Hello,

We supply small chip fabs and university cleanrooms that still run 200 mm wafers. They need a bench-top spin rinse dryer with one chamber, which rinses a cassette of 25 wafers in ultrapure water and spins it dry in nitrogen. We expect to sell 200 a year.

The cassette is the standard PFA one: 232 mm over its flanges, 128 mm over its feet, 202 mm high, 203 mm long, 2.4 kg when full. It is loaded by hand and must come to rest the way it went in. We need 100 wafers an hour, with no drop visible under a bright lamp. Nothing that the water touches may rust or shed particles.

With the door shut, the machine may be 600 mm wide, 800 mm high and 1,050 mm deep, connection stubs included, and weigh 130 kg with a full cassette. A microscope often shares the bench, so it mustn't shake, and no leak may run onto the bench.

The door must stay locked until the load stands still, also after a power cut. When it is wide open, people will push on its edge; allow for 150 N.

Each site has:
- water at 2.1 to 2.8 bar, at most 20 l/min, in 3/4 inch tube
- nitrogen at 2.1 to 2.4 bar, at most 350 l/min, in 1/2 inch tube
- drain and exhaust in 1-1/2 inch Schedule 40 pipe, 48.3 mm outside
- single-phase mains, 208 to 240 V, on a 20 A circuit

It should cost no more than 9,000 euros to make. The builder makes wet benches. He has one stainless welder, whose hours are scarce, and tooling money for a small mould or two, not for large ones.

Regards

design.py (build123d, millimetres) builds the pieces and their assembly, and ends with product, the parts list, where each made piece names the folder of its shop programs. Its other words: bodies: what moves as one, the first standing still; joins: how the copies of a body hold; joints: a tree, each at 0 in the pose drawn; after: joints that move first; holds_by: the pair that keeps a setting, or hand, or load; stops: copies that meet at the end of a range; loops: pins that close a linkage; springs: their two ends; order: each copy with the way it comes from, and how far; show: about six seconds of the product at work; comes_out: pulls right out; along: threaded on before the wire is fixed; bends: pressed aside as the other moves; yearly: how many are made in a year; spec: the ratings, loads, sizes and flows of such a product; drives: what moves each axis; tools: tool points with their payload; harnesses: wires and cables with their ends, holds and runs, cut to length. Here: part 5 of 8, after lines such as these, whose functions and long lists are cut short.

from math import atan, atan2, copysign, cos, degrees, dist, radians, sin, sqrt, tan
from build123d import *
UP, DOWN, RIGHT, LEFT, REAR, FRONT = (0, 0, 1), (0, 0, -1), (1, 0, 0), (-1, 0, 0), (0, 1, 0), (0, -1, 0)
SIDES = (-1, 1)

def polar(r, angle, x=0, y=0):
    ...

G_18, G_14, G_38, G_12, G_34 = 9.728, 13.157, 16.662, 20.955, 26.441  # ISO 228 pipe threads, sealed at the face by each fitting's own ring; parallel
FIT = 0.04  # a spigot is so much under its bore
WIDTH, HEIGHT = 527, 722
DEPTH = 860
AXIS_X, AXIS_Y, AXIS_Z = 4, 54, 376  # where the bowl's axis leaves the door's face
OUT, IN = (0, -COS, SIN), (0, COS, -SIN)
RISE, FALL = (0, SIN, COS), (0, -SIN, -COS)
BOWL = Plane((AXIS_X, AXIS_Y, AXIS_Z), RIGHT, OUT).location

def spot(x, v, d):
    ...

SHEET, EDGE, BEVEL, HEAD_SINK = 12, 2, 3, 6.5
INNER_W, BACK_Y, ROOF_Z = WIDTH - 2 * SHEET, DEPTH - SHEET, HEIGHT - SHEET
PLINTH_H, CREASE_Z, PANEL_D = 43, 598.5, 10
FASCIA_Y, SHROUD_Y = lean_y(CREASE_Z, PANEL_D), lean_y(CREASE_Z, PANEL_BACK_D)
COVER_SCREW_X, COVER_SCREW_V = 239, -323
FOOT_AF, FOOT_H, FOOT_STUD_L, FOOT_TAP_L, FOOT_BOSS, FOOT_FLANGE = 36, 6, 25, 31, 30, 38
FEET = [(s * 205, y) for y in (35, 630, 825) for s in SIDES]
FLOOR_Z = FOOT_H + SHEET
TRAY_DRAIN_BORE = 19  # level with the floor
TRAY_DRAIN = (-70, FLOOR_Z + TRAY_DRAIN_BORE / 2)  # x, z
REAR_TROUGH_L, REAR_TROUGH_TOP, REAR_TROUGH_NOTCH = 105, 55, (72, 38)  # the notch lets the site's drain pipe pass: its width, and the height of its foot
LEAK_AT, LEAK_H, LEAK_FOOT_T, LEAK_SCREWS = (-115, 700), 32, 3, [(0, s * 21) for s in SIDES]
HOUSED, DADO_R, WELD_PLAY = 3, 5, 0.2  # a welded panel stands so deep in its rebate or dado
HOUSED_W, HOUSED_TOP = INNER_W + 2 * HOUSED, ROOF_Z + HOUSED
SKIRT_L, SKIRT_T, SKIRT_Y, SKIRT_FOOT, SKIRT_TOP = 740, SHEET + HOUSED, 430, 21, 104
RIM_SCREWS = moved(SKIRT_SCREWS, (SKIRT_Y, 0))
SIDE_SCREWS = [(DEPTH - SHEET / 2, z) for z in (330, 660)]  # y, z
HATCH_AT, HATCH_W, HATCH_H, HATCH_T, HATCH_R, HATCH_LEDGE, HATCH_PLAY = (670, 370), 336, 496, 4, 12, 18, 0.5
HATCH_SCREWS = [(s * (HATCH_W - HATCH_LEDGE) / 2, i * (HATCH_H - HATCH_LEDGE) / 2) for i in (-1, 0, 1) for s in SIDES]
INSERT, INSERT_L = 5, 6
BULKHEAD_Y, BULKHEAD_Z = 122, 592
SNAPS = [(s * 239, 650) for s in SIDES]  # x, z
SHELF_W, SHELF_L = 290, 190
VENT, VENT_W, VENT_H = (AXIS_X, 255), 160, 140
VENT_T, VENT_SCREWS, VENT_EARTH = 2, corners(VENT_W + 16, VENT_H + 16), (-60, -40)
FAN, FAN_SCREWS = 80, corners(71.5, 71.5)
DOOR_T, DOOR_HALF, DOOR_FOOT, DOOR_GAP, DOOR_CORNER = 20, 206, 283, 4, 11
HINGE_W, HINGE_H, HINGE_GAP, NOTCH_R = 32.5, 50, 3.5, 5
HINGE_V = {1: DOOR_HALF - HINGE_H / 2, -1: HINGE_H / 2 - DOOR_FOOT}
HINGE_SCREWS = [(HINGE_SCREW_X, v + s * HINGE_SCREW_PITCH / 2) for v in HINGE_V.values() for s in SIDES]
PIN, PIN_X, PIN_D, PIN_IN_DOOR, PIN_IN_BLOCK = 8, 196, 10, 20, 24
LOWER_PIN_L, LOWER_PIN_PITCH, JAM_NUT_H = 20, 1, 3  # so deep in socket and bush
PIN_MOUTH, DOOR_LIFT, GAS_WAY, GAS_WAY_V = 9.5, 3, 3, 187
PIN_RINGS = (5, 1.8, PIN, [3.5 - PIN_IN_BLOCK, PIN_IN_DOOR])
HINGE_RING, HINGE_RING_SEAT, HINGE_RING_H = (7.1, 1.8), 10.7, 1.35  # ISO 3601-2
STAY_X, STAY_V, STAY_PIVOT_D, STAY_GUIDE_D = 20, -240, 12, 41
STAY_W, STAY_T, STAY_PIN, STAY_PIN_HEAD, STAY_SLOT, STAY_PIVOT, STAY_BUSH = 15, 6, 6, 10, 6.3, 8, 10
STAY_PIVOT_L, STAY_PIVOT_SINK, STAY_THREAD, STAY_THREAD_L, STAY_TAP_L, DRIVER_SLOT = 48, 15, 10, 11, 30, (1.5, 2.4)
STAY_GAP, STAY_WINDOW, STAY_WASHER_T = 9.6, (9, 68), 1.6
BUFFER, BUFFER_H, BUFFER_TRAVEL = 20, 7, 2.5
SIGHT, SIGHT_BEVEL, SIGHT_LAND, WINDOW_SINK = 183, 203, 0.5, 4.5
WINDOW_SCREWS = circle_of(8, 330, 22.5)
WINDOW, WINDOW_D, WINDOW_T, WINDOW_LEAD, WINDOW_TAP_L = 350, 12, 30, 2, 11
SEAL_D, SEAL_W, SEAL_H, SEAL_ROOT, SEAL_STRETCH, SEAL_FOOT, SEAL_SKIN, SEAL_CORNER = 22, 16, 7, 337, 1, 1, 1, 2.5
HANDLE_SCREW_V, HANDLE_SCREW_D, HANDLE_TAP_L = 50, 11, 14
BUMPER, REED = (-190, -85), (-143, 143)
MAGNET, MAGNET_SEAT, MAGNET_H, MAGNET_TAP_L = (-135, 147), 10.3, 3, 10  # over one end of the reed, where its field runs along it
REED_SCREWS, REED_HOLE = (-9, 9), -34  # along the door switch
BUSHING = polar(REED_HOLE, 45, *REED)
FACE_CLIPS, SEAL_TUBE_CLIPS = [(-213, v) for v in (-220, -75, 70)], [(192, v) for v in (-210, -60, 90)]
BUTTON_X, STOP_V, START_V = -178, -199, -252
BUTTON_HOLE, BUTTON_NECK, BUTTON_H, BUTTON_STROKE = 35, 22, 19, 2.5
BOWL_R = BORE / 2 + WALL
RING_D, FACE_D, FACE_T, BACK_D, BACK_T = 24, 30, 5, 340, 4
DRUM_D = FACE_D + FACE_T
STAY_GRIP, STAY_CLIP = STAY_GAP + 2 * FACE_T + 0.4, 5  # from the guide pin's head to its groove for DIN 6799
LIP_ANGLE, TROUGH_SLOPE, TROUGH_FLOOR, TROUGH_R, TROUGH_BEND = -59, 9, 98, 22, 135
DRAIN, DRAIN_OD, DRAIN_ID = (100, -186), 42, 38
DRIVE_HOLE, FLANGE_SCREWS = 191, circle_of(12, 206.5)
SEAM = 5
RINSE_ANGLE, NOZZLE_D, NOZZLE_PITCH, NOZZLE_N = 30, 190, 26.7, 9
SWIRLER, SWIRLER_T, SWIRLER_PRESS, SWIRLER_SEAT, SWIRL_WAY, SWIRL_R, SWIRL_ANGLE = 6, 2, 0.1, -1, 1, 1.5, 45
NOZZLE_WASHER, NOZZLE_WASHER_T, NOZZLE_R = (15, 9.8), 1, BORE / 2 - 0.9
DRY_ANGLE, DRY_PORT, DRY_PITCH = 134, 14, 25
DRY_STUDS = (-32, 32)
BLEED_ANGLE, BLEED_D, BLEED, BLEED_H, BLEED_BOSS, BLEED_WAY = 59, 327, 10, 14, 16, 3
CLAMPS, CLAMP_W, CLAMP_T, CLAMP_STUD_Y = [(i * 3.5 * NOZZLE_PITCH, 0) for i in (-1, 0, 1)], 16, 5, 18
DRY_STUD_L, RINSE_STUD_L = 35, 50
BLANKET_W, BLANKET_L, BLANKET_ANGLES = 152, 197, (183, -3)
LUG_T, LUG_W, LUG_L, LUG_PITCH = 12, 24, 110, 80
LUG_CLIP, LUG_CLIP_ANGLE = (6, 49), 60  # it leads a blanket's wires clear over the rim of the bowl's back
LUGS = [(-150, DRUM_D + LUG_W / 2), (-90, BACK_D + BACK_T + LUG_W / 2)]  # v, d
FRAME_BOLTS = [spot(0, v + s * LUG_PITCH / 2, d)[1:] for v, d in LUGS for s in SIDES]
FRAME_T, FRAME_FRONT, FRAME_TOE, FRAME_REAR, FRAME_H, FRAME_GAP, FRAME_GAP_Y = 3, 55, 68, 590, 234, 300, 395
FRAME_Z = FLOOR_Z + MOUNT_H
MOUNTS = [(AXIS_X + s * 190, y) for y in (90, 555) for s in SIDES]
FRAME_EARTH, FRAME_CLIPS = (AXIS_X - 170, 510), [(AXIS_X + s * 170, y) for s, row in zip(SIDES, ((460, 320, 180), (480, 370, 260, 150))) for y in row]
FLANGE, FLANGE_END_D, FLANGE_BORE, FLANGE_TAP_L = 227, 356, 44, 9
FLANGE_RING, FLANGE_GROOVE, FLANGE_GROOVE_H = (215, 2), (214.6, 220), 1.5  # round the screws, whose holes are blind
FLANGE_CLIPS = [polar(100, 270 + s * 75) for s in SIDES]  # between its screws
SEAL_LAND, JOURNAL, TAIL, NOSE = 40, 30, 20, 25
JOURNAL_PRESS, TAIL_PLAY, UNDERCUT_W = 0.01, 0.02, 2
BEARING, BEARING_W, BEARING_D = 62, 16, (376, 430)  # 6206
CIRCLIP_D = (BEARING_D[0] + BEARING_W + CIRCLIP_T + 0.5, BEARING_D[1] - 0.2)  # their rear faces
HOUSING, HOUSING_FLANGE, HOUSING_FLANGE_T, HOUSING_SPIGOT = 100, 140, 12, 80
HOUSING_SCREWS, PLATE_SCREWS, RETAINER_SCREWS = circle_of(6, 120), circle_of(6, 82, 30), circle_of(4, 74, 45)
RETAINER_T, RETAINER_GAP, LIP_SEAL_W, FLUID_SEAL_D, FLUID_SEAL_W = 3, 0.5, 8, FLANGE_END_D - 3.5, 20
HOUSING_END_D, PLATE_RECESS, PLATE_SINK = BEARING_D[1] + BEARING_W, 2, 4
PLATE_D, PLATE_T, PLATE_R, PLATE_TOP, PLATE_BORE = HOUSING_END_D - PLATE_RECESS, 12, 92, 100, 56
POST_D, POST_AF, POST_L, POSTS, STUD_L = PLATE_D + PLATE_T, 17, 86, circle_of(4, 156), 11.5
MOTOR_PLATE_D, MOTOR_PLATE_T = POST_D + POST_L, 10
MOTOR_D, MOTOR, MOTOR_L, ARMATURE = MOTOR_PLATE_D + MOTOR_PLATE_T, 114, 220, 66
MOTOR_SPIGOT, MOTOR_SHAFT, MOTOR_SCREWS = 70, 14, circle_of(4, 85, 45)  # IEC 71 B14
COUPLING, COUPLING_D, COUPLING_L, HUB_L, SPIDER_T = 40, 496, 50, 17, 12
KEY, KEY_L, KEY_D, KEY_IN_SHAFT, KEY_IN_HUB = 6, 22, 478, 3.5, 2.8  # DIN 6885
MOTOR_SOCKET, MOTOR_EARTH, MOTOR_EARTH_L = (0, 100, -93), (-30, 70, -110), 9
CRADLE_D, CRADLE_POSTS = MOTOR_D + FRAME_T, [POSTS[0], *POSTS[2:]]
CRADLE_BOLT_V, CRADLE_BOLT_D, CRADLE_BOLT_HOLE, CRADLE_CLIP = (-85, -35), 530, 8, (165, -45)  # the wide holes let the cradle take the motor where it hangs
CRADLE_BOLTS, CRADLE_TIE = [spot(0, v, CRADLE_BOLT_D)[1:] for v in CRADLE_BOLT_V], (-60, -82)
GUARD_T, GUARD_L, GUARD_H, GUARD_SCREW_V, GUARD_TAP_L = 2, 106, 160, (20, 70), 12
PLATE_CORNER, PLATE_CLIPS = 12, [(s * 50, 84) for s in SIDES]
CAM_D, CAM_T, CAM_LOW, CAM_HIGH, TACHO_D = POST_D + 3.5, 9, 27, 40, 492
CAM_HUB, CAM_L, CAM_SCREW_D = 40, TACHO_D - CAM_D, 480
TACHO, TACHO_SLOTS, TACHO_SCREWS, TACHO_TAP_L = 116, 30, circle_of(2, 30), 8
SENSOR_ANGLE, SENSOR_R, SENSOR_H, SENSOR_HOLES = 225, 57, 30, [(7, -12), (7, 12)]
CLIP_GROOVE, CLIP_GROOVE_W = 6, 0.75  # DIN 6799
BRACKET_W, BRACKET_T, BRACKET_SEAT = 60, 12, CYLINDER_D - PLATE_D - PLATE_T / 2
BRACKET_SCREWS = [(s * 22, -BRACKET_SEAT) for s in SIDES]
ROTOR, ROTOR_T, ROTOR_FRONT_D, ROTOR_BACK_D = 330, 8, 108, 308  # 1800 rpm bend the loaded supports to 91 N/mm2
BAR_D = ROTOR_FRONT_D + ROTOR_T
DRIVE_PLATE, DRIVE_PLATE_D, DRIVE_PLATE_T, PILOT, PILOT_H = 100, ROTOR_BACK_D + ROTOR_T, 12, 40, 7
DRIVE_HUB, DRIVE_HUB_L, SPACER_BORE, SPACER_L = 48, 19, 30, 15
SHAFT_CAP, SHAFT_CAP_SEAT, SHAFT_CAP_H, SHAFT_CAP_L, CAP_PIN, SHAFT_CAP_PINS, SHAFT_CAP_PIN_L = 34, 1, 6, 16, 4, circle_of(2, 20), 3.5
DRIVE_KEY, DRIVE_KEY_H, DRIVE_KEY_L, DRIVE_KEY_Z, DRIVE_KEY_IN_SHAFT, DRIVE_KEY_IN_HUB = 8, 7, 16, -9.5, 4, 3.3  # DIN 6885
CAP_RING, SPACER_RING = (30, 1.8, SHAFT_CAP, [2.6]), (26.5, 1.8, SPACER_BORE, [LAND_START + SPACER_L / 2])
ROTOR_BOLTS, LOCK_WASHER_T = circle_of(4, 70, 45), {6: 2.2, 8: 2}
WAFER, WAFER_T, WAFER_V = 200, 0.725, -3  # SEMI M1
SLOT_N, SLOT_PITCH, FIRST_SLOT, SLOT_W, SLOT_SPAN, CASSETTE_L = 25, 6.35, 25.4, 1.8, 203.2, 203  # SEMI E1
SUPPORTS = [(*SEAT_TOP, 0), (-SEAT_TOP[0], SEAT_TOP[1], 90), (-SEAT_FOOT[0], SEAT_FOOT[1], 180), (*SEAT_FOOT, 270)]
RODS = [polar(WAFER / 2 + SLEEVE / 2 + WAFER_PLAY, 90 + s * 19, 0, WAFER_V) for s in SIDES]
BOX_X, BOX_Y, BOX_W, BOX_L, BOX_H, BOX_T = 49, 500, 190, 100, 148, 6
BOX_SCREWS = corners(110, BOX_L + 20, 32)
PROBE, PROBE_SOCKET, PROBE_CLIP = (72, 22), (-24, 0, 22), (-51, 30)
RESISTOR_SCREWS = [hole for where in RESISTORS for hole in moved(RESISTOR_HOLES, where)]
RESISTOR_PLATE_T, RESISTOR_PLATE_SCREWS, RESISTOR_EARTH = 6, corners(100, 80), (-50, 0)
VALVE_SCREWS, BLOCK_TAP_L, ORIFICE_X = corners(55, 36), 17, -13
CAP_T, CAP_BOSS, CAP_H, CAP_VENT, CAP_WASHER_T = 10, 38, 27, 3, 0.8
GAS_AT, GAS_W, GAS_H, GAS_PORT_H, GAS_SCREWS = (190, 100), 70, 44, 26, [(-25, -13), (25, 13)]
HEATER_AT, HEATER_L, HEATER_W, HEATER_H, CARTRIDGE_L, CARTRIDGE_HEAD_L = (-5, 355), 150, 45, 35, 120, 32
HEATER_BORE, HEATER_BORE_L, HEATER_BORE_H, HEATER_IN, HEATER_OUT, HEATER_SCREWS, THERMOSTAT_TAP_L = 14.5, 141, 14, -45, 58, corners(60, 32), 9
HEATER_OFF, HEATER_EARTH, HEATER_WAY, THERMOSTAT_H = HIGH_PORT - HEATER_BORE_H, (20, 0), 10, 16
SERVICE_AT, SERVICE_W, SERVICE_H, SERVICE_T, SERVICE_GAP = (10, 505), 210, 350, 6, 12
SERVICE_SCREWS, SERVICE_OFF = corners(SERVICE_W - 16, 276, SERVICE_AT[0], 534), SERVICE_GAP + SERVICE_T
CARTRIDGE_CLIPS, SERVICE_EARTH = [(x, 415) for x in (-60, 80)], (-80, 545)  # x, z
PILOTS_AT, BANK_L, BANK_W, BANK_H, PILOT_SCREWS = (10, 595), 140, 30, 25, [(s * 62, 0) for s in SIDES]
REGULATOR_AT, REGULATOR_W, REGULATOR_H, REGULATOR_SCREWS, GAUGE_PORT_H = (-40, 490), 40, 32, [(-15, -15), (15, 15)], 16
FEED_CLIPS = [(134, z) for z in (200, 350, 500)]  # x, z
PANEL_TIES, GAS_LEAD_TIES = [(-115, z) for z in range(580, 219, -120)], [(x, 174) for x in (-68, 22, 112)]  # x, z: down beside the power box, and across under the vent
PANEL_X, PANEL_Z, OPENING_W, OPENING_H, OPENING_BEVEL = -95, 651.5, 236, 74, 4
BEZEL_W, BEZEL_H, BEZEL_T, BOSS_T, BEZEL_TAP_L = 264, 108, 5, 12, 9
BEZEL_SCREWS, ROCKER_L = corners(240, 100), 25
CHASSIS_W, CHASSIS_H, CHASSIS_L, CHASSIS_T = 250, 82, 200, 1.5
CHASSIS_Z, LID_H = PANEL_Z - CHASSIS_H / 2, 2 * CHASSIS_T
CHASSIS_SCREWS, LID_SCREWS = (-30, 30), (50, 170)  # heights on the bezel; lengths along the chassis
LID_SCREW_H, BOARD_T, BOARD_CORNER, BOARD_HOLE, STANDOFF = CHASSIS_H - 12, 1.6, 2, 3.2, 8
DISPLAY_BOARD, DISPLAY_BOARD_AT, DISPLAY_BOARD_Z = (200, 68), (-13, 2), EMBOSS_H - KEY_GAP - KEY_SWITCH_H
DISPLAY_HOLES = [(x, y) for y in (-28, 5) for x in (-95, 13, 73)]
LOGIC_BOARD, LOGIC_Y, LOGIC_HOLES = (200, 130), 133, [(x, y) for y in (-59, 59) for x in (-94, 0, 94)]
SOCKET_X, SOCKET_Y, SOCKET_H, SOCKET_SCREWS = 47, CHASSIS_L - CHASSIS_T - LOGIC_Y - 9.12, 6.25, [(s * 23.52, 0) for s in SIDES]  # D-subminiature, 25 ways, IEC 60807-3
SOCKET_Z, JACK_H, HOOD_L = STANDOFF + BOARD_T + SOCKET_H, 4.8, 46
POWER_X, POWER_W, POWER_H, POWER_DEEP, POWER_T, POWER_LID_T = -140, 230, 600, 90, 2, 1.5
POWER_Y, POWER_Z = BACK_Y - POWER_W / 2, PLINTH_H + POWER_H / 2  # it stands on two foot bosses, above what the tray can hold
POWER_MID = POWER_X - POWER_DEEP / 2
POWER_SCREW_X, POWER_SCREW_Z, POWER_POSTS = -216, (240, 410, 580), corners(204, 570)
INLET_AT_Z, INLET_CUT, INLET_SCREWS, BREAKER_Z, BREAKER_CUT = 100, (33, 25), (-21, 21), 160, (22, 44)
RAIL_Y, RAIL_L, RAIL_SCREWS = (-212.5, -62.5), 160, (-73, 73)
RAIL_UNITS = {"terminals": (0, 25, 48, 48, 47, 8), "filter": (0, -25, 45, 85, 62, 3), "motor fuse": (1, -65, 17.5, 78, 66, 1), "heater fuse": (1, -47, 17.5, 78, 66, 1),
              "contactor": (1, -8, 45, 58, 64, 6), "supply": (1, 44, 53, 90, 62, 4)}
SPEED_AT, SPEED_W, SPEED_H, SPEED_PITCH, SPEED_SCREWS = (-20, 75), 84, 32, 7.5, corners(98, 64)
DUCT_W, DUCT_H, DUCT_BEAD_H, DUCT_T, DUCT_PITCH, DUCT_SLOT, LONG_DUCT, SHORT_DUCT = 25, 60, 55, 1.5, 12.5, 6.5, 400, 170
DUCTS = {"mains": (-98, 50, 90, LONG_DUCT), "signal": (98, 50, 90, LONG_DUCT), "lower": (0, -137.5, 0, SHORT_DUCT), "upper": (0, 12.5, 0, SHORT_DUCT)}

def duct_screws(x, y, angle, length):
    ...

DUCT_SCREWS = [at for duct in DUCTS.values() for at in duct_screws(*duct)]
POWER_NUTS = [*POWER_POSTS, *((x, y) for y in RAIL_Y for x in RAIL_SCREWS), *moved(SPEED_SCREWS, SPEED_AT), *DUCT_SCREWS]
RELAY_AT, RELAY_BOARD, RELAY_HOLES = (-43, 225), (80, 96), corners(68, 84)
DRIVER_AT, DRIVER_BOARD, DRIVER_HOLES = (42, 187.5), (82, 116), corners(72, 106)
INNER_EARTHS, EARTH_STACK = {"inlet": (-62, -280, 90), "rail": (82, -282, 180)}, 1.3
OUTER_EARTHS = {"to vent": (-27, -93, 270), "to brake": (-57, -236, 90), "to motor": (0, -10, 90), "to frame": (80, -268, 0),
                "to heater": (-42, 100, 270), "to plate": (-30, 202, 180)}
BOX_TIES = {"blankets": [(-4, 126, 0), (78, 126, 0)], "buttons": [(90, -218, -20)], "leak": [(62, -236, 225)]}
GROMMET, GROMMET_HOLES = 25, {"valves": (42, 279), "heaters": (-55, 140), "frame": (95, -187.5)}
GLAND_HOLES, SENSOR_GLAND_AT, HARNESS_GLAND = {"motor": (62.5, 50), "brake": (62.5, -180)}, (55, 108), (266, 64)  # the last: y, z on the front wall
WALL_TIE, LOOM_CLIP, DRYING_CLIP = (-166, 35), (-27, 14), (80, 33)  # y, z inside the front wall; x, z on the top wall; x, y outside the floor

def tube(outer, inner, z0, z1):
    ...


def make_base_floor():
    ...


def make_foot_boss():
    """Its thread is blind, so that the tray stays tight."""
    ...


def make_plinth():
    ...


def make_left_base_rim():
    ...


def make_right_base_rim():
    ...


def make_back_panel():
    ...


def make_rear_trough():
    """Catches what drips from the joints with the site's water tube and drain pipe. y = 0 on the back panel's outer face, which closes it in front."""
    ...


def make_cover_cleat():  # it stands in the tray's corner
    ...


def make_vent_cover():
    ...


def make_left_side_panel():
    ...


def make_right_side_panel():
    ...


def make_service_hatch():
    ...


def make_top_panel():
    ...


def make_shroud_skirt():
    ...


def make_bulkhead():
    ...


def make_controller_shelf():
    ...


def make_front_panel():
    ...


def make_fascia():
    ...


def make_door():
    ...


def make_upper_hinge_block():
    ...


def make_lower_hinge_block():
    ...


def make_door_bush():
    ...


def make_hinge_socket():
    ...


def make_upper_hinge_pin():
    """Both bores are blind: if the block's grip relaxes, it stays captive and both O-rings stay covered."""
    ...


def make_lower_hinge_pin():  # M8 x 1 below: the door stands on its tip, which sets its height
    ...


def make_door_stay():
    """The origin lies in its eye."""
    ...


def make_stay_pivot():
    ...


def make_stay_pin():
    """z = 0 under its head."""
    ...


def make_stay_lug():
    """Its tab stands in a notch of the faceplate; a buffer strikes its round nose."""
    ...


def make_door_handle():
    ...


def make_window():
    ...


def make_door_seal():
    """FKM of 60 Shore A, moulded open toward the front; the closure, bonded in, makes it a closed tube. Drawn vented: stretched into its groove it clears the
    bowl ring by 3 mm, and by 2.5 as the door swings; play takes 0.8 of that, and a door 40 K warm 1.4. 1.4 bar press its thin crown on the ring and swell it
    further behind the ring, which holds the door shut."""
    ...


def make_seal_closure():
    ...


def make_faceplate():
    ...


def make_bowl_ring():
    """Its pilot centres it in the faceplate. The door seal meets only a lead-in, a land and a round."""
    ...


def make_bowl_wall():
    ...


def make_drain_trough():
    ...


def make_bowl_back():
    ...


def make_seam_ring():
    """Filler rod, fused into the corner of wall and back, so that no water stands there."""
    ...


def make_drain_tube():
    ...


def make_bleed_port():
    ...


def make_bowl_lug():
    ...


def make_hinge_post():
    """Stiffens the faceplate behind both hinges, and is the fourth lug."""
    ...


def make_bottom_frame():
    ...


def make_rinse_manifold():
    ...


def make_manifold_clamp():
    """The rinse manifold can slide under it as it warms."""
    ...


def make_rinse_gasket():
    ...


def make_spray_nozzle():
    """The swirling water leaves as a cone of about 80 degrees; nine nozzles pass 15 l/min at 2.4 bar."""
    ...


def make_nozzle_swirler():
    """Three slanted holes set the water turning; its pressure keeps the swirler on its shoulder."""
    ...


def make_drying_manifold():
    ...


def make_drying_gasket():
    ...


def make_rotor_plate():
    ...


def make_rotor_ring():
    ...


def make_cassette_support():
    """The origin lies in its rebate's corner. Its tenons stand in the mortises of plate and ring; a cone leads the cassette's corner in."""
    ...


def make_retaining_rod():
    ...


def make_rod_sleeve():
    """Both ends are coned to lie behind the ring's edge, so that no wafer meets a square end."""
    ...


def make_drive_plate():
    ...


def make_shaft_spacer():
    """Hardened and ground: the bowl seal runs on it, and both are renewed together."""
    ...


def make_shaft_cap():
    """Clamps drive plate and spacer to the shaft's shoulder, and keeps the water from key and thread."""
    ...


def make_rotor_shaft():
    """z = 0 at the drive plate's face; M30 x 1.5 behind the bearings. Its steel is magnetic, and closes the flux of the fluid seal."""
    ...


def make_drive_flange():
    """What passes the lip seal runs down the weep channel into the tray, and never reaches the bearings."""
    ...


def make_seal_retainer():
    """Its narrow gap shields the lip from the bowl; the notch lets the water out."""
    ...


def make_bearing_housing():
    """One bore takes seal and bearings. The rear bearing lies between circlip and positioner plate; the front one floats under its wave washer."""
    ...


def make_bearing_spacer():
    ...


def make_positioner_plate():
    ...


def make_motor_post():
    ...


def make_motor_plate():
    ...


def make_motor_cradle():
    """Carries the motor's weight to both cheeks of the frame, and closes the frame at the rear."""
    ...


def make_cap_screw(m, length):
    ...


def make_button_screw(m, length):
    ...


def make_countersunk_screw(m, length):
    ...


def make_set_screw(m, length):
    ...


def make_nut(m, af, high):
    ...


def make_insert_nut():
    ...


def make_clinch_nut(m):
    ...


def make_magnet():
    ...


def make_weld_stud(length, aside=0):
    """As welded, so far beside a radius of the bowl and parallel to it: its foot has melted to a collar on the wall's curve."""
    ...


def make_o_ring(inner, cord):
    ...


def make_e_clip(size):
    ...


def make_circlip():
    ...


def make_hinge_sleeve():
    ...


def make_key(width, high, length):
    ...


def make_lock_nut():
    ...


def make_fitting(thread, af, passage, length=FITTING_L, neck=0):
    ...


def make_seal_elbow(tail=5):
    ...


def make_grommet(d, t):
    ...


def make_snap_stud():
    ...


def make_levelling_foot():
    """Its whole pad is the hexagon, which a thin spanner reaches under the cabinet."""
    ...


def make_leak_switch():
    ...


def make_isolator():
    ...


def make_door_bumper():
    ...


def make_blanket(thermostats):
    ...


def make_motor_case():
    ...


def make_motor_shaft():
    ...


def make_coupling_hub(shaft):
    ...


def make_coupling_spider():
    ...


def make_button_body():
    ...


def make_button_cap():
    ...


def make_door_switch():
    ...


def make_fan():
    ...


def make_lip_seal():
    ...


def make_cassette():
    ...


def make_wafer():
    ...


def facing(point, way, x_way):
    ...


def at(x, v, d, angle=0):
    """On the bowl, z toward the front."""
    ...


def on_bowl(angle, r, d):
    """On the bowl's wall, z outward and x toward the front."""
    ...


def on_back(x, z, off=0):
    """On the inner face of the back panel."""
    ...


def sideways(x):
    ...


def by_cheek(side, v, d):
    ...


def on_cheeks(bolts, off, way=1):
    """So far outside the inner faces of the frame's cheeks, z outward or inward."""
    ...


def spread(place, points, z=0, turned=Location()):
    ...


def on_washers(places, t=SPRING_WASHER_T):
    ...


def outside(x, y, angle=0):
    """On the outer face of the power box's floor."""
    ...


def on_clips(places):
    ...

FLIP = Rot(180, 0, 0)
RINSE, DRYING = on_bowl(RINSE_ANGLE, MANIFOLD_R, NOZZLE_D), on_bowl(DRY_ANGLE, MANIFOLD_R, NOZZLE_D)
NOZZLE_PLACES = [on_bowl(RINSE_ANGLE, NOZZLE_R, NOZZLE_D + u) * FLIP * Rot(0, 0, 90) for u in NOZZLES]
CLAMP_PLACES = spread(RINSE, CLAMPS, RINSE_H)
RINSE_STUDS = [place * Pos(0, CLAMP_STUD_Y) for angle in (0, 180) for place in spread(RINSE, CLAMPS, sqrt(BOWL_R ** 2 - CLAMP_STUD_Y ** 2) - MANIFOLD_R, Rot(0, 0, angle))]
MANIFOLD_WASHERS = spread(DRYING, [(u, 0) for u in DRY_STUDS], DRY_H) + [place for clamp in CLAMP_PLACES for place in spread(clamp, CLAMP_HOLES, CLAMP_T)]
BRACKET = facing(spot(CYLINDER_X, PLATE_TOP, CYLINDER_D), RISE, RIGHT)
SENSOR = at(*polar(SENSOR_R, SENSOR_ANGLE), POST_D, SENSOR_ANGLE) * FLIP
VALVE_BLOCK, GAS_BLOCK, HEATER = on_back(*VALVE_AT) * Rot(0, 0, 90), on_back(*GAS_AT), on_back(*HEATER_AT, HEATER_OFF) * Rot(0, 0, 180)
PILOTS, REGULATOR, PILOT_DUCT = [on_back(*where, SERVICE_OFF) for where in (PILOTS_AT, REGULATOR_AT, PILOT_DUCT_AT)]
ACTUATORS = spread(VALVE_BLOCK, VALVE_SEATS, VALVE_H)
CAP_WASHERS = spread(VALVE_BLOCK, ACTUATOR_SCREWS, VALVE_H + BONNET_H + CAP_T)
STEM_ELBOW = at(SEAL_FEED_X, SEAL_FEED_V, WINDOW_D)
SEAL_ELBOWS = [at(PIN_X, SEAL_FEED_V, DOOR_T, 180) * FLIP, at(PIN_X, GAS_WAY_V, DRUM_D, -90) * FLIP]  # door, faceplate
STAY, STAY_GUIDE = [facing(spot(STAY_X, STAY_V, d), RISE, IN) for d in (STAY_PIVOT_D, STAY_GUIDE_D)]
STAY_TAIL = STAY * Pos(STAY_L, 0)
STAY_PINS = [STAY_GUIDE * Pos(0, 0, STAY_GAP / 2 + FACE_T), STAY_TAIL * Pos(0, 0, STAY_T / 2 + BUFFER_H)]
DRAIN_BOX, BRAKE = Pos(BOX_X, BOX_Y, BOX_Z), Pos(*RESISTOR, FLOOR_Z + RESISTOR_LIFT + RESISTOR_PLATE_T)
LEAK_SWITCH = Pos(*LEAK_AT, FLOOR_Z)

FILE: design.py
HATCHES = [facing((s * WIDTH / 2, *HATCH_AT), (s, 0, 0), REAR) for s in SIDES]
HATCH_FIXINGS = [place for hatch in HATCHES for place in spread(hatch, HATCH_SCREWS)]
VENT_COVER = on_back(*VENT, -SHEET)
BEZEL, CHASSIS = facing((PANEL_X, BULKHEAD_Y - BEZEL_T, PANEL_Z), FRONT, RIGHT), Pos(PANEL_X, BULKHEAD_Y, CHASSIS_Z)
DISPLAY_PLACE = BEZEL * Pos(*DISPLAY_BOARD_AT, DISPLAY_BOARD_Z - BOARD_T)
LOGIC = CHASSIS * Pos(0, LOGIC_Y, 0)
SOCKET = CHASSIS * facing((SOCKET_X, CHASSIS_L - CHASSIS_T, SOCKET_Z), REAR, LEFT)
PLUG = SOCKET * Pos(0, 0, CHASSIS_T + JACK_H)
POWER = facing((POWER_X, POWER_Y, POWER_Z), LEFT, FRONT)
RAILS = spread(POWER, [(0, y) for y in RAIL_Y], POWER_T)
ON_RAILS = {unit: RAILS[rail] * Pos(x, 0) for unit, (rail, x, *_) in RAIL_UNITS.items()}
SPEED, RELAYS, DRIVERS = POWER * Pos(*SPEED_AT, POWER_T), POWER * Pos(*RELAY_AT) * Rot(0, 0, 180), POWER * Pos(*DRIVER_AT)
DUCT_PLACES = [*(POWER * Pos(x, y, POWER_T) * Rot(0, 0, angle) for x, y, angle, _ in DUCTS.values()), PILOT_DUCT]
GROMMETS, GLANDS = [{name: outside(*where) for name, where in holes.items()} for holes in (GROMMET_HOLES, GLAND_HOLES)]
GLANDS["harness"] = POWER * facing((POWER_W / 2, *HARNESS_GLAND), RIGHT, UP)
MAINS, BREAKER = [facing((POWER_MID, DEPTH, z), REAR, RIGHT) for z in (INLET_AT_Z, BREAKER_Z)]
REED_PLACE = at(*REED, FACE_D, 45)
EARTH_STUDS = {**{name: POWER * Pos(x, y, POWER_T) * Rot(0, 0, angle) for name, (x, y, angle) in INNER_EARTHS.items()},
               **{name: outside(*stud) for name, stud in OUTER_EARTHS.items()}, "vent": VENT_COVER * Pos(*VENT_EARTH) * Rot(0, 0, 90)}
EARTHS = {**EARTH_STUDS, "frame": Pos(*FRAME_EARTH, FRAME_Z + FRAME_T) * Rot(0, 0, 90), "heater": HEATER * Pos(*HEATER_EARTH, HEATER_H) * Rot(0, 0, -90),
          "brake": BRAKE * Pos(*RESISTOR_EARTH) * Rot(0, 0, 180), "motor": at(0, 0, MOTOR_D) * facing(MOTOR_EARTH, LEFT, REAR),
          "plate": on_back(*SERVICE_EARTH, SERVICE_OFF) * Rot(0, 0, 180)}
# line: its clips or tie mounts, their screws, and their places along it
CLIPS = {
    "valves": ("Loom clip", "Box clip screw", [POWER * facing((LOOM_CLIP[0], POWER_H / 2, LOOM_CLIP[1]), REAR, DOWN)]),
    **{line: ("Tie mount", "Box clip screw", [outside(*tie) for tie in ties]) for line, ties in BOX_TIES.items()},
    "drying": ("Hot tube clip", "Box clip screw", [outside(*DRYING_CLIP, -90)]),
    "frame": ("Tie mount", "Box clip screw", [POWER * facing((POWER_W / 2 - POWER_T, *WALL_TIE), LEFT, REAR)]),
    "both blankets": ("Loom clip", "Box clip screw", [at(*PLATE_CLIPS[0], PLATE_D, 180)]),
    "right blanket": ("Cable clip", "Box clip screw", [at(*PLATE_CLIPS[1], PLATE_D, -90)]),
    **{line: ("Cable clip", "Box clip screw", [by_cheek(s, *LUGS[1]) * facing((*LUG_CLIP, -s * LUG_T / 2), (0, 0, -s), (*polar(1, LUG_CLIP_ANGLE), 0))])
       for line, s in (("left lug", -1), ("right lug", 1))},
    **{line: ("Cable clip", "Box clip screw", [at(*where, FLANGE_END_D, 90 - s * 50) * FLIP]) for line, s, where in zip(("left flange", "right flange"), SIDES, FLANGE_CLIPS)},
    "probe": ("Tie mount", "Box clip screw", [DRAIN_BOX * Pos(*PROBE_CLIP, BOX_H + SHEET)]),
    "cartridge": ("Heater clip", "Box clip screw", [on_back(*where, SERVICE_OFF) * Rot(0, 0, 90) for where in CARTRIDGE_CLIPS]),
    "front": ("Cable clip", "Frame clip screw", spread(Location(), FRAME_CLIPS[:3], FRAME_Z + FRAME_T, Rot(0, 0, 180))),
    "door": ("Tube clip", "Frame clip screw", spread(BOWL, FACE_CLIPS, -DRUM_D, FLIP)),
    "cradle": ("Tube clip", "Frame clip screw", [at(*CRADLE_CLIP, CRADLE_D) * FLIP]),
    "tachometer": ("Tie mount", "Frame clip screw", [at(*CRADLE_TIE, MOTOR_D, -90)]),
    "seal": ("Tube clip", "Frame clip screw", spread(Location(), FRAME_CLIPS[3:], FRAME_Z + FRAME_T, Rot(0, 0, 180))),
    "hinge": ("Tube clip", "Frame clip screw", spread(BOWL, SEAL_TUBE_CLIPS, -DRUM_D, FLIP)),
    "feed": ("Tube clip", "Panel clip screw", [on_back(*where) for where in FEED_CLIPS]),
    "panel": ("Tie mount", "Panel clip screw", [on_back(*where) * Rot(0, 0, -90) for where in PANEL_TIES]),
    "vent": ("Tie mount", "Panel clip screw", [on_back(*where) for where in GAS_LEAD_TIES]),
}


def clips_with(name):
    return [place for *names, places in CLIPS.values() if name in names for place in places]


BOX_NUTS = [*spread(POWER, POWER_NUTS, 0, FLIP), *(place * Pos(0, 0, -POWER_T) * FLIP for line in (*BOX_TIES, "valves", "drying", "frame") for place in CLIPS[line][2]),
            *(on_back(POWER_SCREW_X, z, POWER_T) for z in POWER_SCREW_Z)]
LID_NUTS = [CHASSIS * facing((s * (CHASSIS_W / 2 - CHASSIS_T), y, LID_SCREW_H), (-s, 0, 0), UP) for s in SIDES for y in LID_SCREWS]
BUTTONS = {"stop": at(BUTTON_X, STOP_V, FACE_D), "start": at(BUTTON_X, START_V, FACE_D)}
UPPER_PIN, LOWER_PIN = [facing(spot(PIN_X, HINGE_V[s] - s * HINGE_H / 2, PIN_D), way, RIGHT) for s, way in ((1, FALL), (-1, RISE))]
DISC_WASHERS, SPEED_WASHERS = spread(BOWL, TACHO_SCREWS, -TACHO_D - 1, FLIP), spread(SPEED, SPEED_SCREWS, 3)
ROTOR_WASHERS, ROD_WASHERS = spread(BOWL, ROTOR_BOLTS, -ROTOR_BACK_D), spread(BOWL, RODS, -ROTOR_FRONT_D) + spread(BOWL, RODS, -DRIVE_PLATE_D, FLIP)
BOX_WASHERS = [facing((POWER_SCREW_X, DEPTH, z), REAR, RIGHT) for z in POWER_SCREW_Z]

# Metal threads of frame, drive and positioner are set with medium thread lock; on the rotor, wedge-lock washers take its place.
# Screws in the bowl are of grade A4. Screws and spacers in the tray's floor, and its drain, are set with sealant.
# name: standard, thread, length, places
SCREWS = {
    "Mount foot screw": ("ISO10642", 8, 20, spread(Location(), MOUNTS, FOOT_H, FLIP)),
    "Mount screw": ("ISO4762", 8, 12, spread(Location(), MOUNTS, FRAME_Z + FRAME_T)),
    "Frame bolt": ("ISO4762", 8, 16, on_cheeks(FRAME_BOLTS, FRAME_T)),
    "Cradle bolt": ("ISO4762", 6, 12, on_cheeks(CRADLE_BOLTS, FRAME_T + 1.6)),
    "Shroud screw": ("ISO7380", 5, 25, [facing((s * WIDTH / 2, y, z), (s, 0, 0), UP) for s in SIDES for y, z in RIM_SCREWS + SIDE_SCREWS]),
    "Hatch screw": ("ISO10642", 4, 10, HATCH_FIXINGS),

    "Cover screw": ("ISO4762", 6, 20, [at(s * COVER_SCREW_X - AXIS_X, COVER_SCREW_V, PANEL_D + HEAD_SINK) for s in SIDES]),
    "Hinge screw": ("ISO4762", 6, 30, spread(BOWL, HINGE_SCREWS, -HEAD_SINK)),
    "Window screw": ("ISO4762", 4, 16, spread(BOWL, WINDOW_SCREWS, -WINDOW_SINK)),
    "Handle screw": ("ISO7380", 4, 12, [facing(spot(-DOOR_HALF, s * HANDLE_SCREW_V, HANDLE_SCREW_D), LEFT, UP) for s in SIDES]),
    "Door switch screw": ("ISO7380", 3, 10, spread(REED_PLACE, [(u, 0) for u in REED_SCREWS], 5)),
    "Magnet screw": ("ISO10642", 3, 10, [at(*MAGNET, DOOR_T) * FLIP]),
    "Flange screw": ("ISO10642", 4, 10, spread(BOWL, FLANGE_SCREWS, -BACK_D)),
    "Retainer screw": ("ISO7380", 3, 8, spread(BOWL, RETAINER_SCREWS, RETAINER_T - BACK_D)),
    "Housing screw": ("ISO4762", 6, 20, spread(BOWL, HOUSING_SCREWS, -FLANGE_END_D - HOUSING_FLANGE_T, FLIP)),
    "Plate screw": ("ISO7380", 6, 16, spread(BOWL, PLATE_SCREWS, PLATE_SINK - POST_D, FLIP)),
    "Post screw": ("ISO4762", 8, 20, spread(BOWL, POSTS[1:2], -MOTOR_D, FLIP)),
    "Cradle screw": ("ISO4762", 8, 25, spread(BOWL, CRADLE_POSTS, -CRADLE_D, FLIP)),
    "Guard screw": ("ISO7380", 4, 10, [facing(spot(s * (PLATE_R + GUARD_T), v, PLATE_D + PLATE_T / 2), (s, 0, 0), UP) for s in SIDES for v in GUARD_SCREW_V]),
    "Motor screw": ("ISO4762", 6, 20, spread(BOWL, MOTOR_SCREWS, -MOTOR_PLATE_D)),
    "Rotor bolt": ("ISO4762", 8, 20, on_washers(ROTOR_WASHERS, LOCK_WASHER_T[8])),
    "Rod screw": ("ISO7380", 6, 20, on_washers(ROD_WASHERS, LOCK_WASHER_T[6])),
    "Cam screw": ("ISO4026", 5, 6, [facing(spot(0, KEY_IN_SHAFT - TAIL / 2 - KEY - 6, CAM_SCREW_D), FALL, RIGHT)]),
    "Disc screw": ("ISO7380", 3, 6, on_washers(DISC_WASHERS)),
    "Sensor screw": ("ISO7380", 3, 6, spread(SENSOR, SENSOR_HOLES, SENSOR_H + BOARD_T)),
    "Bracket screw": ("ISO4762", 5, 25, spread(BRACKET, BRACKET_SCREWS, BRACKET_T)),
    "Drain box screw": ("ISO7380", 5, 16, spread(DRAIN_BOX, BOX_SCREWS)),
    "Leak switch screw": ("ISO7380", 4, 12, spread(LEAK_SWITCH, LEAK_SCREWS, LEAK_FOOT_T)),
    "Resistor plate screw": ("ISO7380", 4, 12, spread(BRAKE, RESISTOR_PLATE_SCREWS)),
    "Resistor screw": ("ISO7380", 3, 8, spread(BRAKE, RESISTOR_SCREWS, 3)),
    "Valve block screw": ("ISO7380", 6, 25, spread(VALVE_BLOCK, VALVE_SCREWS, -SHEET, FLIP)),
    "Bonnet screw": ("ISO4762", 4, 60, on_washers(CAP_WASHERS, CAP_WASHER_T)),
    "Gas block screw": ("ISO7380", 6, 25, spread(GAS_BLOCK, GAS_SCREWS, -SHEET, FLIP)),
    "Heater screw": ("ISO4762", 5, 45, spread(HEATER, HEATER_SCREWS, HEATER_H)),
    "Service plate screw": ("ISO7380", 4, 12, spread(on_back(0, 0), SERVICE_SCREWS, SERVICE_OFF)),
    "Pilot manifold screw": ("ISO4762", 4, 12, spread(PILOTS, PILOT_SCREWS, -SERVICE_T, FLIP)),
    "Pilot duct screw": ("ISO7380", 4, 8, spread(PILOT_DUCT, duct_screws(0, 0, 0, SHORT_DUCT), DUCT_T)),
    "Regulator screw": ("ISO4762", 4, 40, spread(REGULATOR, REGULATOR_SCREWS, REGULATOR_H)),
    "Vent screw": ("ISO7380", 4, 12, spread(VENT_COVER, VENT_SCREWS, -VENT_T, FLIP)),
    "Fan screw": ("ISO7380", 4, 12, spread(VENT_COVER, FAN_SCREWS, -VENT_T, FLIP)),
    "Power box screw": ("ISO7380", 4, 20, on_washers(BOX_WASHERS)),
    "Inlet screw": ("ISO7380", 3, 10, spread(MAINS, [(x, 0) for x in INLET_SCREWS], 3)),
    "Rail screw": ("ISO7380", 4, 6, [rail * Pos(x, 0, 1) for rail in RAILS for x in RAIL_SCREWS]),
    "Speed controller screw": ("ISO7380", 4, 8, on_washers(SPEED_WASHERS)),
    "Frame earth screw": ("ISO7380", 4, 6, [EARTHS["frame"] * Pos(0, 0, EARTH_STACK)]),
    "Brake earth screw": ("ISO7380", 4, 6, [EARTHS["brake"] * Pos(0, 0, EARTH_STACK)]),
    "Manifold earth screw": ("ISO7380", 4, 8, [EARTHS["heater"] * Pos(0, 0, EARTH_STACK)]),
    "Plate earth screw": ("ISO7380", 4, 8, [EARTHS["plate"] * Pos(0, 0, EARTH_STACK)]),
    "Motor earth screw": ("ISO7380", 4, 8, [EARTHS["motor"] * Pos(0, 0, EARTH_STACK)]),
    "Duct screw": ("ISO7380", 4, 6, spread(POWER, DUCT_SCREWS, POWER_T + DUCT_T)),
    **{f"{name} clip screw": ("ISO7380", 4, length, on_clips(clips_with(f"{name} clip screw"))) for name, length in (("Frame", 6), ("Box", 8), ("Panel", 12))},
    "Power lid screw": ("ISO7380", 4, 6, spread(POWER, POWER_POSTS, POWER_DEEP + POWER_T + POWER_LID_T)),
    "Power board screw": ("ISO7380", 3, 6, spread(RELAYS, RELAY_HOLES, STANDOFF + BOARD_T) + spread(DRIVERS, DRIVER_HOLES, STANDOFF + BOARD_T)),
    "Logic board screw": ("ISO7380", 3, 6, spread(LOGIC, LOGIC_HOLES, STANDOFF + BOARD_T)),
    "Display board screw": ("ISO7380", 3, 8, spread(DISPLAY_PLACE, DISPLAY_HOLES, 0, FLIP)),
    "Chassis screw": ("ISO7380", 3, 8, [CHASSIS * facing((s * CHASSIS_W / 2, BOSS_T / 2, CHASSIS_H / 2 + z), (s, 0, 0), UP) for s in SIDES for z in CHASSIS_SCREWS]),
    "Controller lid screw": ("ISO7380", 3, 6, [CHASSIS * facing((s * (CHASSIS_W / 2 + CHASSIS_T), y, LID_SCREW_H), (s, 0, 0), UP) for s in SIDES for y in LID_SCREWS]),
    "Bezel screw": ("ISO10642", 3, 12, spread(BEZEL, BEZEL_SCREWS)),
}
SCREW_SHAPES = {"ISO4762": make_cap_screw, "ISO7380": make_button_screw, "ISO10642": make_countersunk_screw, "ISO4026": make_set_screw}


def copies(places, piece):
    return [place * piece for place in places]


def on_actuators(piece, *heights):
    return [place * Pos(0, 0, z) * piece for place in ACTUATORS for z in heights]


def actuator_rings(rings):
    inner, cord, _, heights = rings
    return on_actuators(make_o_ring(inner, cord), *heights)


def screws(name):
    standard, m, length, places = SCREWS[name]
    return copies(places, SCREW_SHAPES[standard](m, length))


if __name__ == "__main__":
    assembly = Compound(children=[
        Pos(0, 0, FOOT_H) * make_base_floor(),  # Base floor-1
        *copies(spread(Location(), FEET, FOOT_H), make_foot_boss()),  # Foot boss
        *copies(spread(Location(), FEET, FOOT_H, FLIP), make_levelling_foot()),  # Levelling foot
        facing((0, 0, 0), FRONT, RIGHT) * make_plinth(),  # Plinth-1
        sideways(-INNER_W / 2) * make_left_base_rim(),  # Left base rim-1
        sideways(INNER_W / 2) * make_right_base_rim(),  # Right base rim-1
        on_back(0, 0) * make_back_panel(),  # Back panel-1
        Pos(0, DEPTH, 0) * make_rear_trough(),  # Rear trough-1
        on_back(*TRAY_DRAIN, -SHEET - REAR_TROUGH_L) * FLIP * make_fitting(G_34, 32, TRAY_DRAIN_BORE),  # Tray drain-1
        LEAK_SWITCH * make_leak_switch(),  # Leak switch-1
        *copies([sideways(s * COVER_SCREW_X) for s in SIDES], make_cover_cleat()),  # Cover cleat
        sideways(-INNER_W / 2) * make_left_side_panel(),  # Left side panel-1
        sideways(INNER_W / 2) * make_right_side_panel(),  # Right side panel-1
        *copies([facing((s * (INNER_W / 2 - SHEET), SKIRT_Y, 0), (s, 0, 0), (0, s, 0)) for s in SIDES], make_shroud_skirt()),  # Shroud skirt
        *copies(on_washers(HATCH_FIXINGS, -HATCH_T), tube(INSERT, 4, -INSERT_L, 0)),  # Hatch insert
        *copies(HATCHES, make_service_hatch()),  # Service hatch
        Pos(0, 0, ROOF_Z) * make_top_panel(),  # Top panel-1
        facing((0, BULKHEAD_Y, PANEL_Z), FRONT, RIGHT) * make_bulkhead(),  # Bulkhead-1
        Pos((SHELF_W - HOUSED_W) / 2, BULKHEAD_Y + SHEET + (SHELF_L - HOUSED) / 2, CHASSIS_Z) * make_controller_shelf(),  # Controller shelf-1
        at(0, 0, PANEL_D) * make_front_panel(),  # Front panel-1
        facing((0, FASCIA_Y, PANEL_Z), FRONT, RIGHT) * make_fascia(),  # Fascia-1
        *copies([facing((x, FASCIA_Y + SHEET, z), REAR, UP) for x, z in SNAPS], make_snap_stud()),  # Snap stud
        VENT_COVER * make_vent_cover(),  # Vent cover-1
        VENT_COVER * make_fan(),  # Fan-1

        BOWL * make_door(),  # Door-1
        at(-DOOR_HALF, 0, 0) * make_door_handle(),  # Door handle-1
        at(0, 0, WINDOW_D) * make_window(),  # Window-1
        at(0, 0, SEAL_D) * make_door_seal(),  # Door seal-1
        at(0, 0, SEAL_D) * make_seal_closure(),  # Seal closure-1
        STEM_ELBOW * make_seal_elbow(3),  # Stem elbow-1
        *copies(SEAL_ELBOWS, make_seal_elbow()),  # Seal elbow
        at(*MAGNET, DOOR_T) * make_magnet(),  # Door magnet-1
        at(PIN_X, HINGE_V[1], 0) * make_upper_hinge_block(),  # Upper hinge block-1
        at(PIN_X, HINGE_V[-1], 0) * make_lower_hinge_block(),  # Lower hinge block-1
        *copies(spread(BOWL, HINGE_SCREWS, -FACE_D), make_hinge_sleeve()),  # Hinge sleeve
        UPPER_PIN * make_upper_hinge_pin(),  # Upper hinge pin-1
        *copies([UPPER_PIN * Pos(0, 0, z) for z in PIN_RINGS[3]], make_o_ring(*PIN_RINGS[:2])),  # Pin O-ring
        at(PIN_X, GAS_WAY_V, FACE_D - HINGE_RING_H / 2) * make_o_ring(*HINGE_RING),  # Hinge O-ring-1
        LOWER_PIN * make_hinge_socket(),  # Hinge socket-1
        LOWER_PIN * make_lower_hinge_pin(),  # Lower hinge pin-1
        LOWER_PIN * Pos(0, 0, HINGE_GAP) * FLIP * make_door_bush(),  # Door bush-1
        LOWER_PIN * make_nut(PIN, 13, JAM_NUT_H),  # Jam nut-1
        STAY * make_door_stay(),  # Door stay-1
        STAY * tube(STAY_BUSH + 0.05, STAY_PIVOT, -STAY_T / 2, STAY_T / 2),  # Stay bush-1
        STAY * Pos(0, 0, STAY_PIVOT_SINK - DOOR_FOOT - STAY_V) * make_stay_pivot(),  # Stay pivot-1
        *copies([STAY_GUIDE * Pos(0, 0, s * (STAY_GAP + FACE_T) / 2) for s in SIDES], make_stay_lug()),  # Stay lug
        *copies([STAY_GUIDE * Pos(0, 0, s * (STAY_GAP - STAY_WASHER_T) / 2 - STAY_WASHER_T / 2) for s in SIDES], tube(12, 6.4, 0, STAY_WASHER_T)),  # Stay washer
        *copies([STAY_TAIL * Pos(0, 0, s * (STAY_T + BUFFER_H) / 2) for s in SIDES], tube(BUFFER, STAY_PIN, -BUFFER_H / 2, BUFFER_H / 2)),  # Stay buffer
        *copies(STAY_PINS, make_stay_pin()),  # Stay pin
        *copies([place * Pos(0, 0, -STAY_GRIP - CLIP_GROOVE_W) * Rot(0, 0, 180) for place in STAY_PINS], make_e_clip(STAY_CLIP)),  # Stay clip
        at(*BUMPER, FACE_D) * make_door_bumper(),  # Door bumper-1
        REED_PLACE * make_door_switch(),  # Door switch-1
        at(*BUSHING, DRUM_D) * FLIP * make_grommet(9, FACE_T),  # Faceplate grommet-1
        BUTTONS["stop"] * make_button_body(),  # Stop switch-1
        BUTTONS["stop"] * make_button_cap(),  # Stop button-1
        BUTTONS["start"] * make_button_body(),  # Start switch-1
        BUTTONS["start"] * make_button_cap(),  # Start button-1
        *copies([place * Pos(0, 0, -FACE_T) * FLIP for place in BUTTONS.values()], make_nut(BUTTON_NECK, 27, 5)),  # Switch nut

        *copies(spread(Location(), MOUNTS, FLOOR_Z), make_isolator()),  # Isolator
        Pos(AXIS_X, 0, FRAME_Z) * make_bottom_frame(),  # Bottom frame-1
        at(0, 0, FACE_D) * make_faceplate(),  # Faceplate-1
        at(0, 0, RING_D) * make_bowl_ring(),  # Bowl ring-1
        at(0, 0, DRUM_D) * make_bowl_wall(),  # Bowl wall-1
        at(0, 0, DRUM_D) * make_drain_trough(),  # Drain trough-1
        at(0, 0, BACK_D) * make_bowl_back(),  # Bowl back-1
        at(0, 0, BACK_D - SEAM / 2, LIP_ANGLE) * make_seam_ring(),  # Seam ring-1
        at(*DRAIN, BACK_D + BACK_T) * make_drain_tube(),  # Drain tube-1
        on_bowl(BLEED_ANGLE, BOWL_R, BLEED_D) * make_bleed_port(),  # Bleed port-1
        *copies([by_cheek(-1, *LUGS[0]), *(by_cheek(s, *LUGS[1]) for s in SIDES)], make_bowl_lug()),  # Bowl lug
        by_cheek(1, 0, LUGS[0][1]) * make_hinge_post(),  # Hinge post-1
        *copies([on_bowl(DRY_ANGLE, BOWL_R, NOZZLE_D - u) for u in DRY_STUDS], make_weld_stud(DRY_STUD_L)),  # Weld stud
        *copies(RINSE_STUDS, make_weld_stud(RINSE_STUD_L, CLAMP_STUD_Y)),  # Rinse stud
        RINSE * make_rinse_gasket(),  # Rinse gasket-1
        RINSE * make_rinse_manifold(),  # Rinse manifold-1
        *copies(CLAMP_PLACES, make_manifold_clamp()),  # Manifold clamp
        *copies(NOZZLE_PLACES, tube(*NOZZLE_WASHER, -NOZZLE_WASHER_T, 0)),  # Nozzle washer
        *copies(NOZZLE_PLACES, make_spray_nozzle()),  # Spray nozzle
        *copies([place * Pos(0, 0, SWIRLER_SEAT - SWIRLER_T / 2) for place in NOZZLE_PLACES], make_nozzle_swirler()),  # Nozzle swirler
        DRYING * make_drying_gasket(),  # Drying gasket-1
        DRYING * make_drying_manifold(),  # Drying manifold-1
        *copies(MANIFOLD_WASHERS, tube(10, 5.3, 0, 1)),  # Manifold washer
        *copies(on_washers(MANIFOLD_WASHERS, 1), make_insert_nut()),  # Manifold nut
        at(0, 0, NOZZLE_D, BLANKET_ANGLES[0]) * make_blanket(True),  # Thermostat blanket heater-1
        at(0, 0, NOZZLE_D, BLANKET_ANGLES[1]) * make_blanket(False),  # Plain blanket heater-1

        at(0, 0, ROTOR_BACK_D) * make_rotor_plate(),  # Rotor plate-1
        at(0, 0, ROTOR_FRONT_D) * make_rotor_ring(),  # Rotor ring-1
        *copies([at(x, v, BAR_D, angle) for x, v, angle in SUPPORTS], make_cassette_support()),  # Cassette support
        *copies(spread(BOWL, RODS, -BAR_D), make_retaining_rod()),  # Retaining rod
        *copies(spread(BOWL, RODS, -BAR_D), make_rod_sleeve()),  # Rod sleeve
        *copies(ROD_WASHERS, tube(10.8, 6.5, 0, LOCK_WASHER_T[6])),  # Rod lock washer
        *copies(ROTOR_WASHERS, tube(13.5, 8.7, 0, LOCK_WASHER_T[8])),  # Rotor lock washer
        at(0, 0, ROTOR_BACK_D) * make_cassette(),  # Cassette-1

        *copies([at(0, WAFER_V, ROTOR_BACK_D - FIRST_SLOT - i * SLOT_PITCH + SLOT_W / 2) for i in range(SLOT_N)], make_wafer()),  # Wafer

        at(0, 0, DRIVE_PLATE_D) * make_drive_plate(),  # Drive plate-1
        at(0, 0, DRIVE_PLATE_D) * make_rotor_shaft(),  # Rotor shaft-1
        at(0, 0, DRIVE_PLATE_D + DRIVE_HUB_L) * make_shaft_spacer(),  # Shaft spacer-1
        at(0, 0, DRIVE_PLATE_D - SPACER_RING[3][0]) * make_o_ring(*SPACER_RING[:2]),  # Spacer O-ring-1
        facing(spot(0, DRIVE_KEY_IN_SHAFT - NOSE / 2, DRIVE_PLATE_D - DRIVE_KEY_Z), FALL, IN) * make_key(DRIVE_KEY, DRIVE_KEY_H, DRIVE_KEY_L),  # Drive key-1
        at(0, 0, DRIVE_PLATE_D - SHAFT_CAP_SEAT) * make_shaft_cap(),  # Shaft cap-1
        at(0, 0, DRIVE_PLATE_D - SHAFT_CAP_SEAT - CAP_RING[3][0]) * make_o_ring(*CAP_RING[:2]),  # Cap O-ring-1
        at(0, 0, BACK_D) * make_drive_flange(),  # Drive flange-1
        at(0, 0, BACK_D + BACK_T + FLANGE_GROOVE_H / 2) * make_o_ring(*FLANGE_RING),  # Flange O-ring-1
        at(0, 0, BACK_D) * make_seal_retainer(),  # Seal retainer-1
        at(0, 0, BACK_D) * make_lip_seal(),  # Bowl seal-1
        at(0, 0, FLUID_SEAL_D) * tube(BEARING + FIT, SEAL_LAND + 0.1, -FLUID_SEAL_W, 0),  # Magnetic fluid seal-1
        at(0, 0, BEARING_D[0]) * tube(BEARING - 0.5, 52, 0, BEARING_D[0] - FLUID_SEAL_D - FLUID_SEAL_W),  # Bearing wave washer-1
        at(0, 0, FLANGE_END_D) * make_bearing_housing(),  # Bearing housing-1
        *copies([at(0, 0, d + BEARING_W) for d in BEARING_D], tube(BEARING, 40.8, 0, BEARING_W)),  # Bearing outer ring
        *copies([at(0, 0, d + BEARING_W) for d in BEARING_D], tube(40.2, JOURNAL, 0, BEARING_W)),  # Bearing inner ring
        at(0, 0, BEARING_D[0] + BEARING_W) * make_bearing_spacer(),  # Bearing spacer-1
        *copies([at(0, 0, d) for d in CIRCLIP_D], make_circlip()),  # Bearing circlip
        at(0, 0, HOUSING_END_D) * make_lock_nut(),  # Bearing lock nut-1
        at(0, 0, PLATE_D) * make_positioner_plate(),  # Positioner plate-1
        *copies(spread(BOWL, POSTS, -POST_D), make_motor_post()),  # Motor post
        at(0, 0, MOTOR_PLATE_D) * make_motor_plate(),  # Motor plate-1
        at(0, 0, COUPLING_D) * FLIP * make_coupling_hub(TAIL - TAIL_PLAY),  # Coupling shaft hub-1
        at(0, 0, COUPLING_D + COUPLING_L / 2) * make_coupling_spider(),  # Coupling spider-1
        at(0, 0, COUPLING_D + COUPLING_L) * make_coupling_hub(MOTOR_SHAFT),  # Coupling motor hub-1
        at(0, 0, MOTOR_D) * make_motor_case(),  # Motor case-1
        at(0, 0, MOTOR_D) * make_motor_shaft(),  # Motor shaft-1
        at(0, 0, CRADLE_D) * make_motor_cradle(),  # Motor cradle-1
        *copies(on_cheeks(CRADLE_BOLTS, -FRAME_T, -1), make_clinch_nut(6)),  # Cradle clinch nut
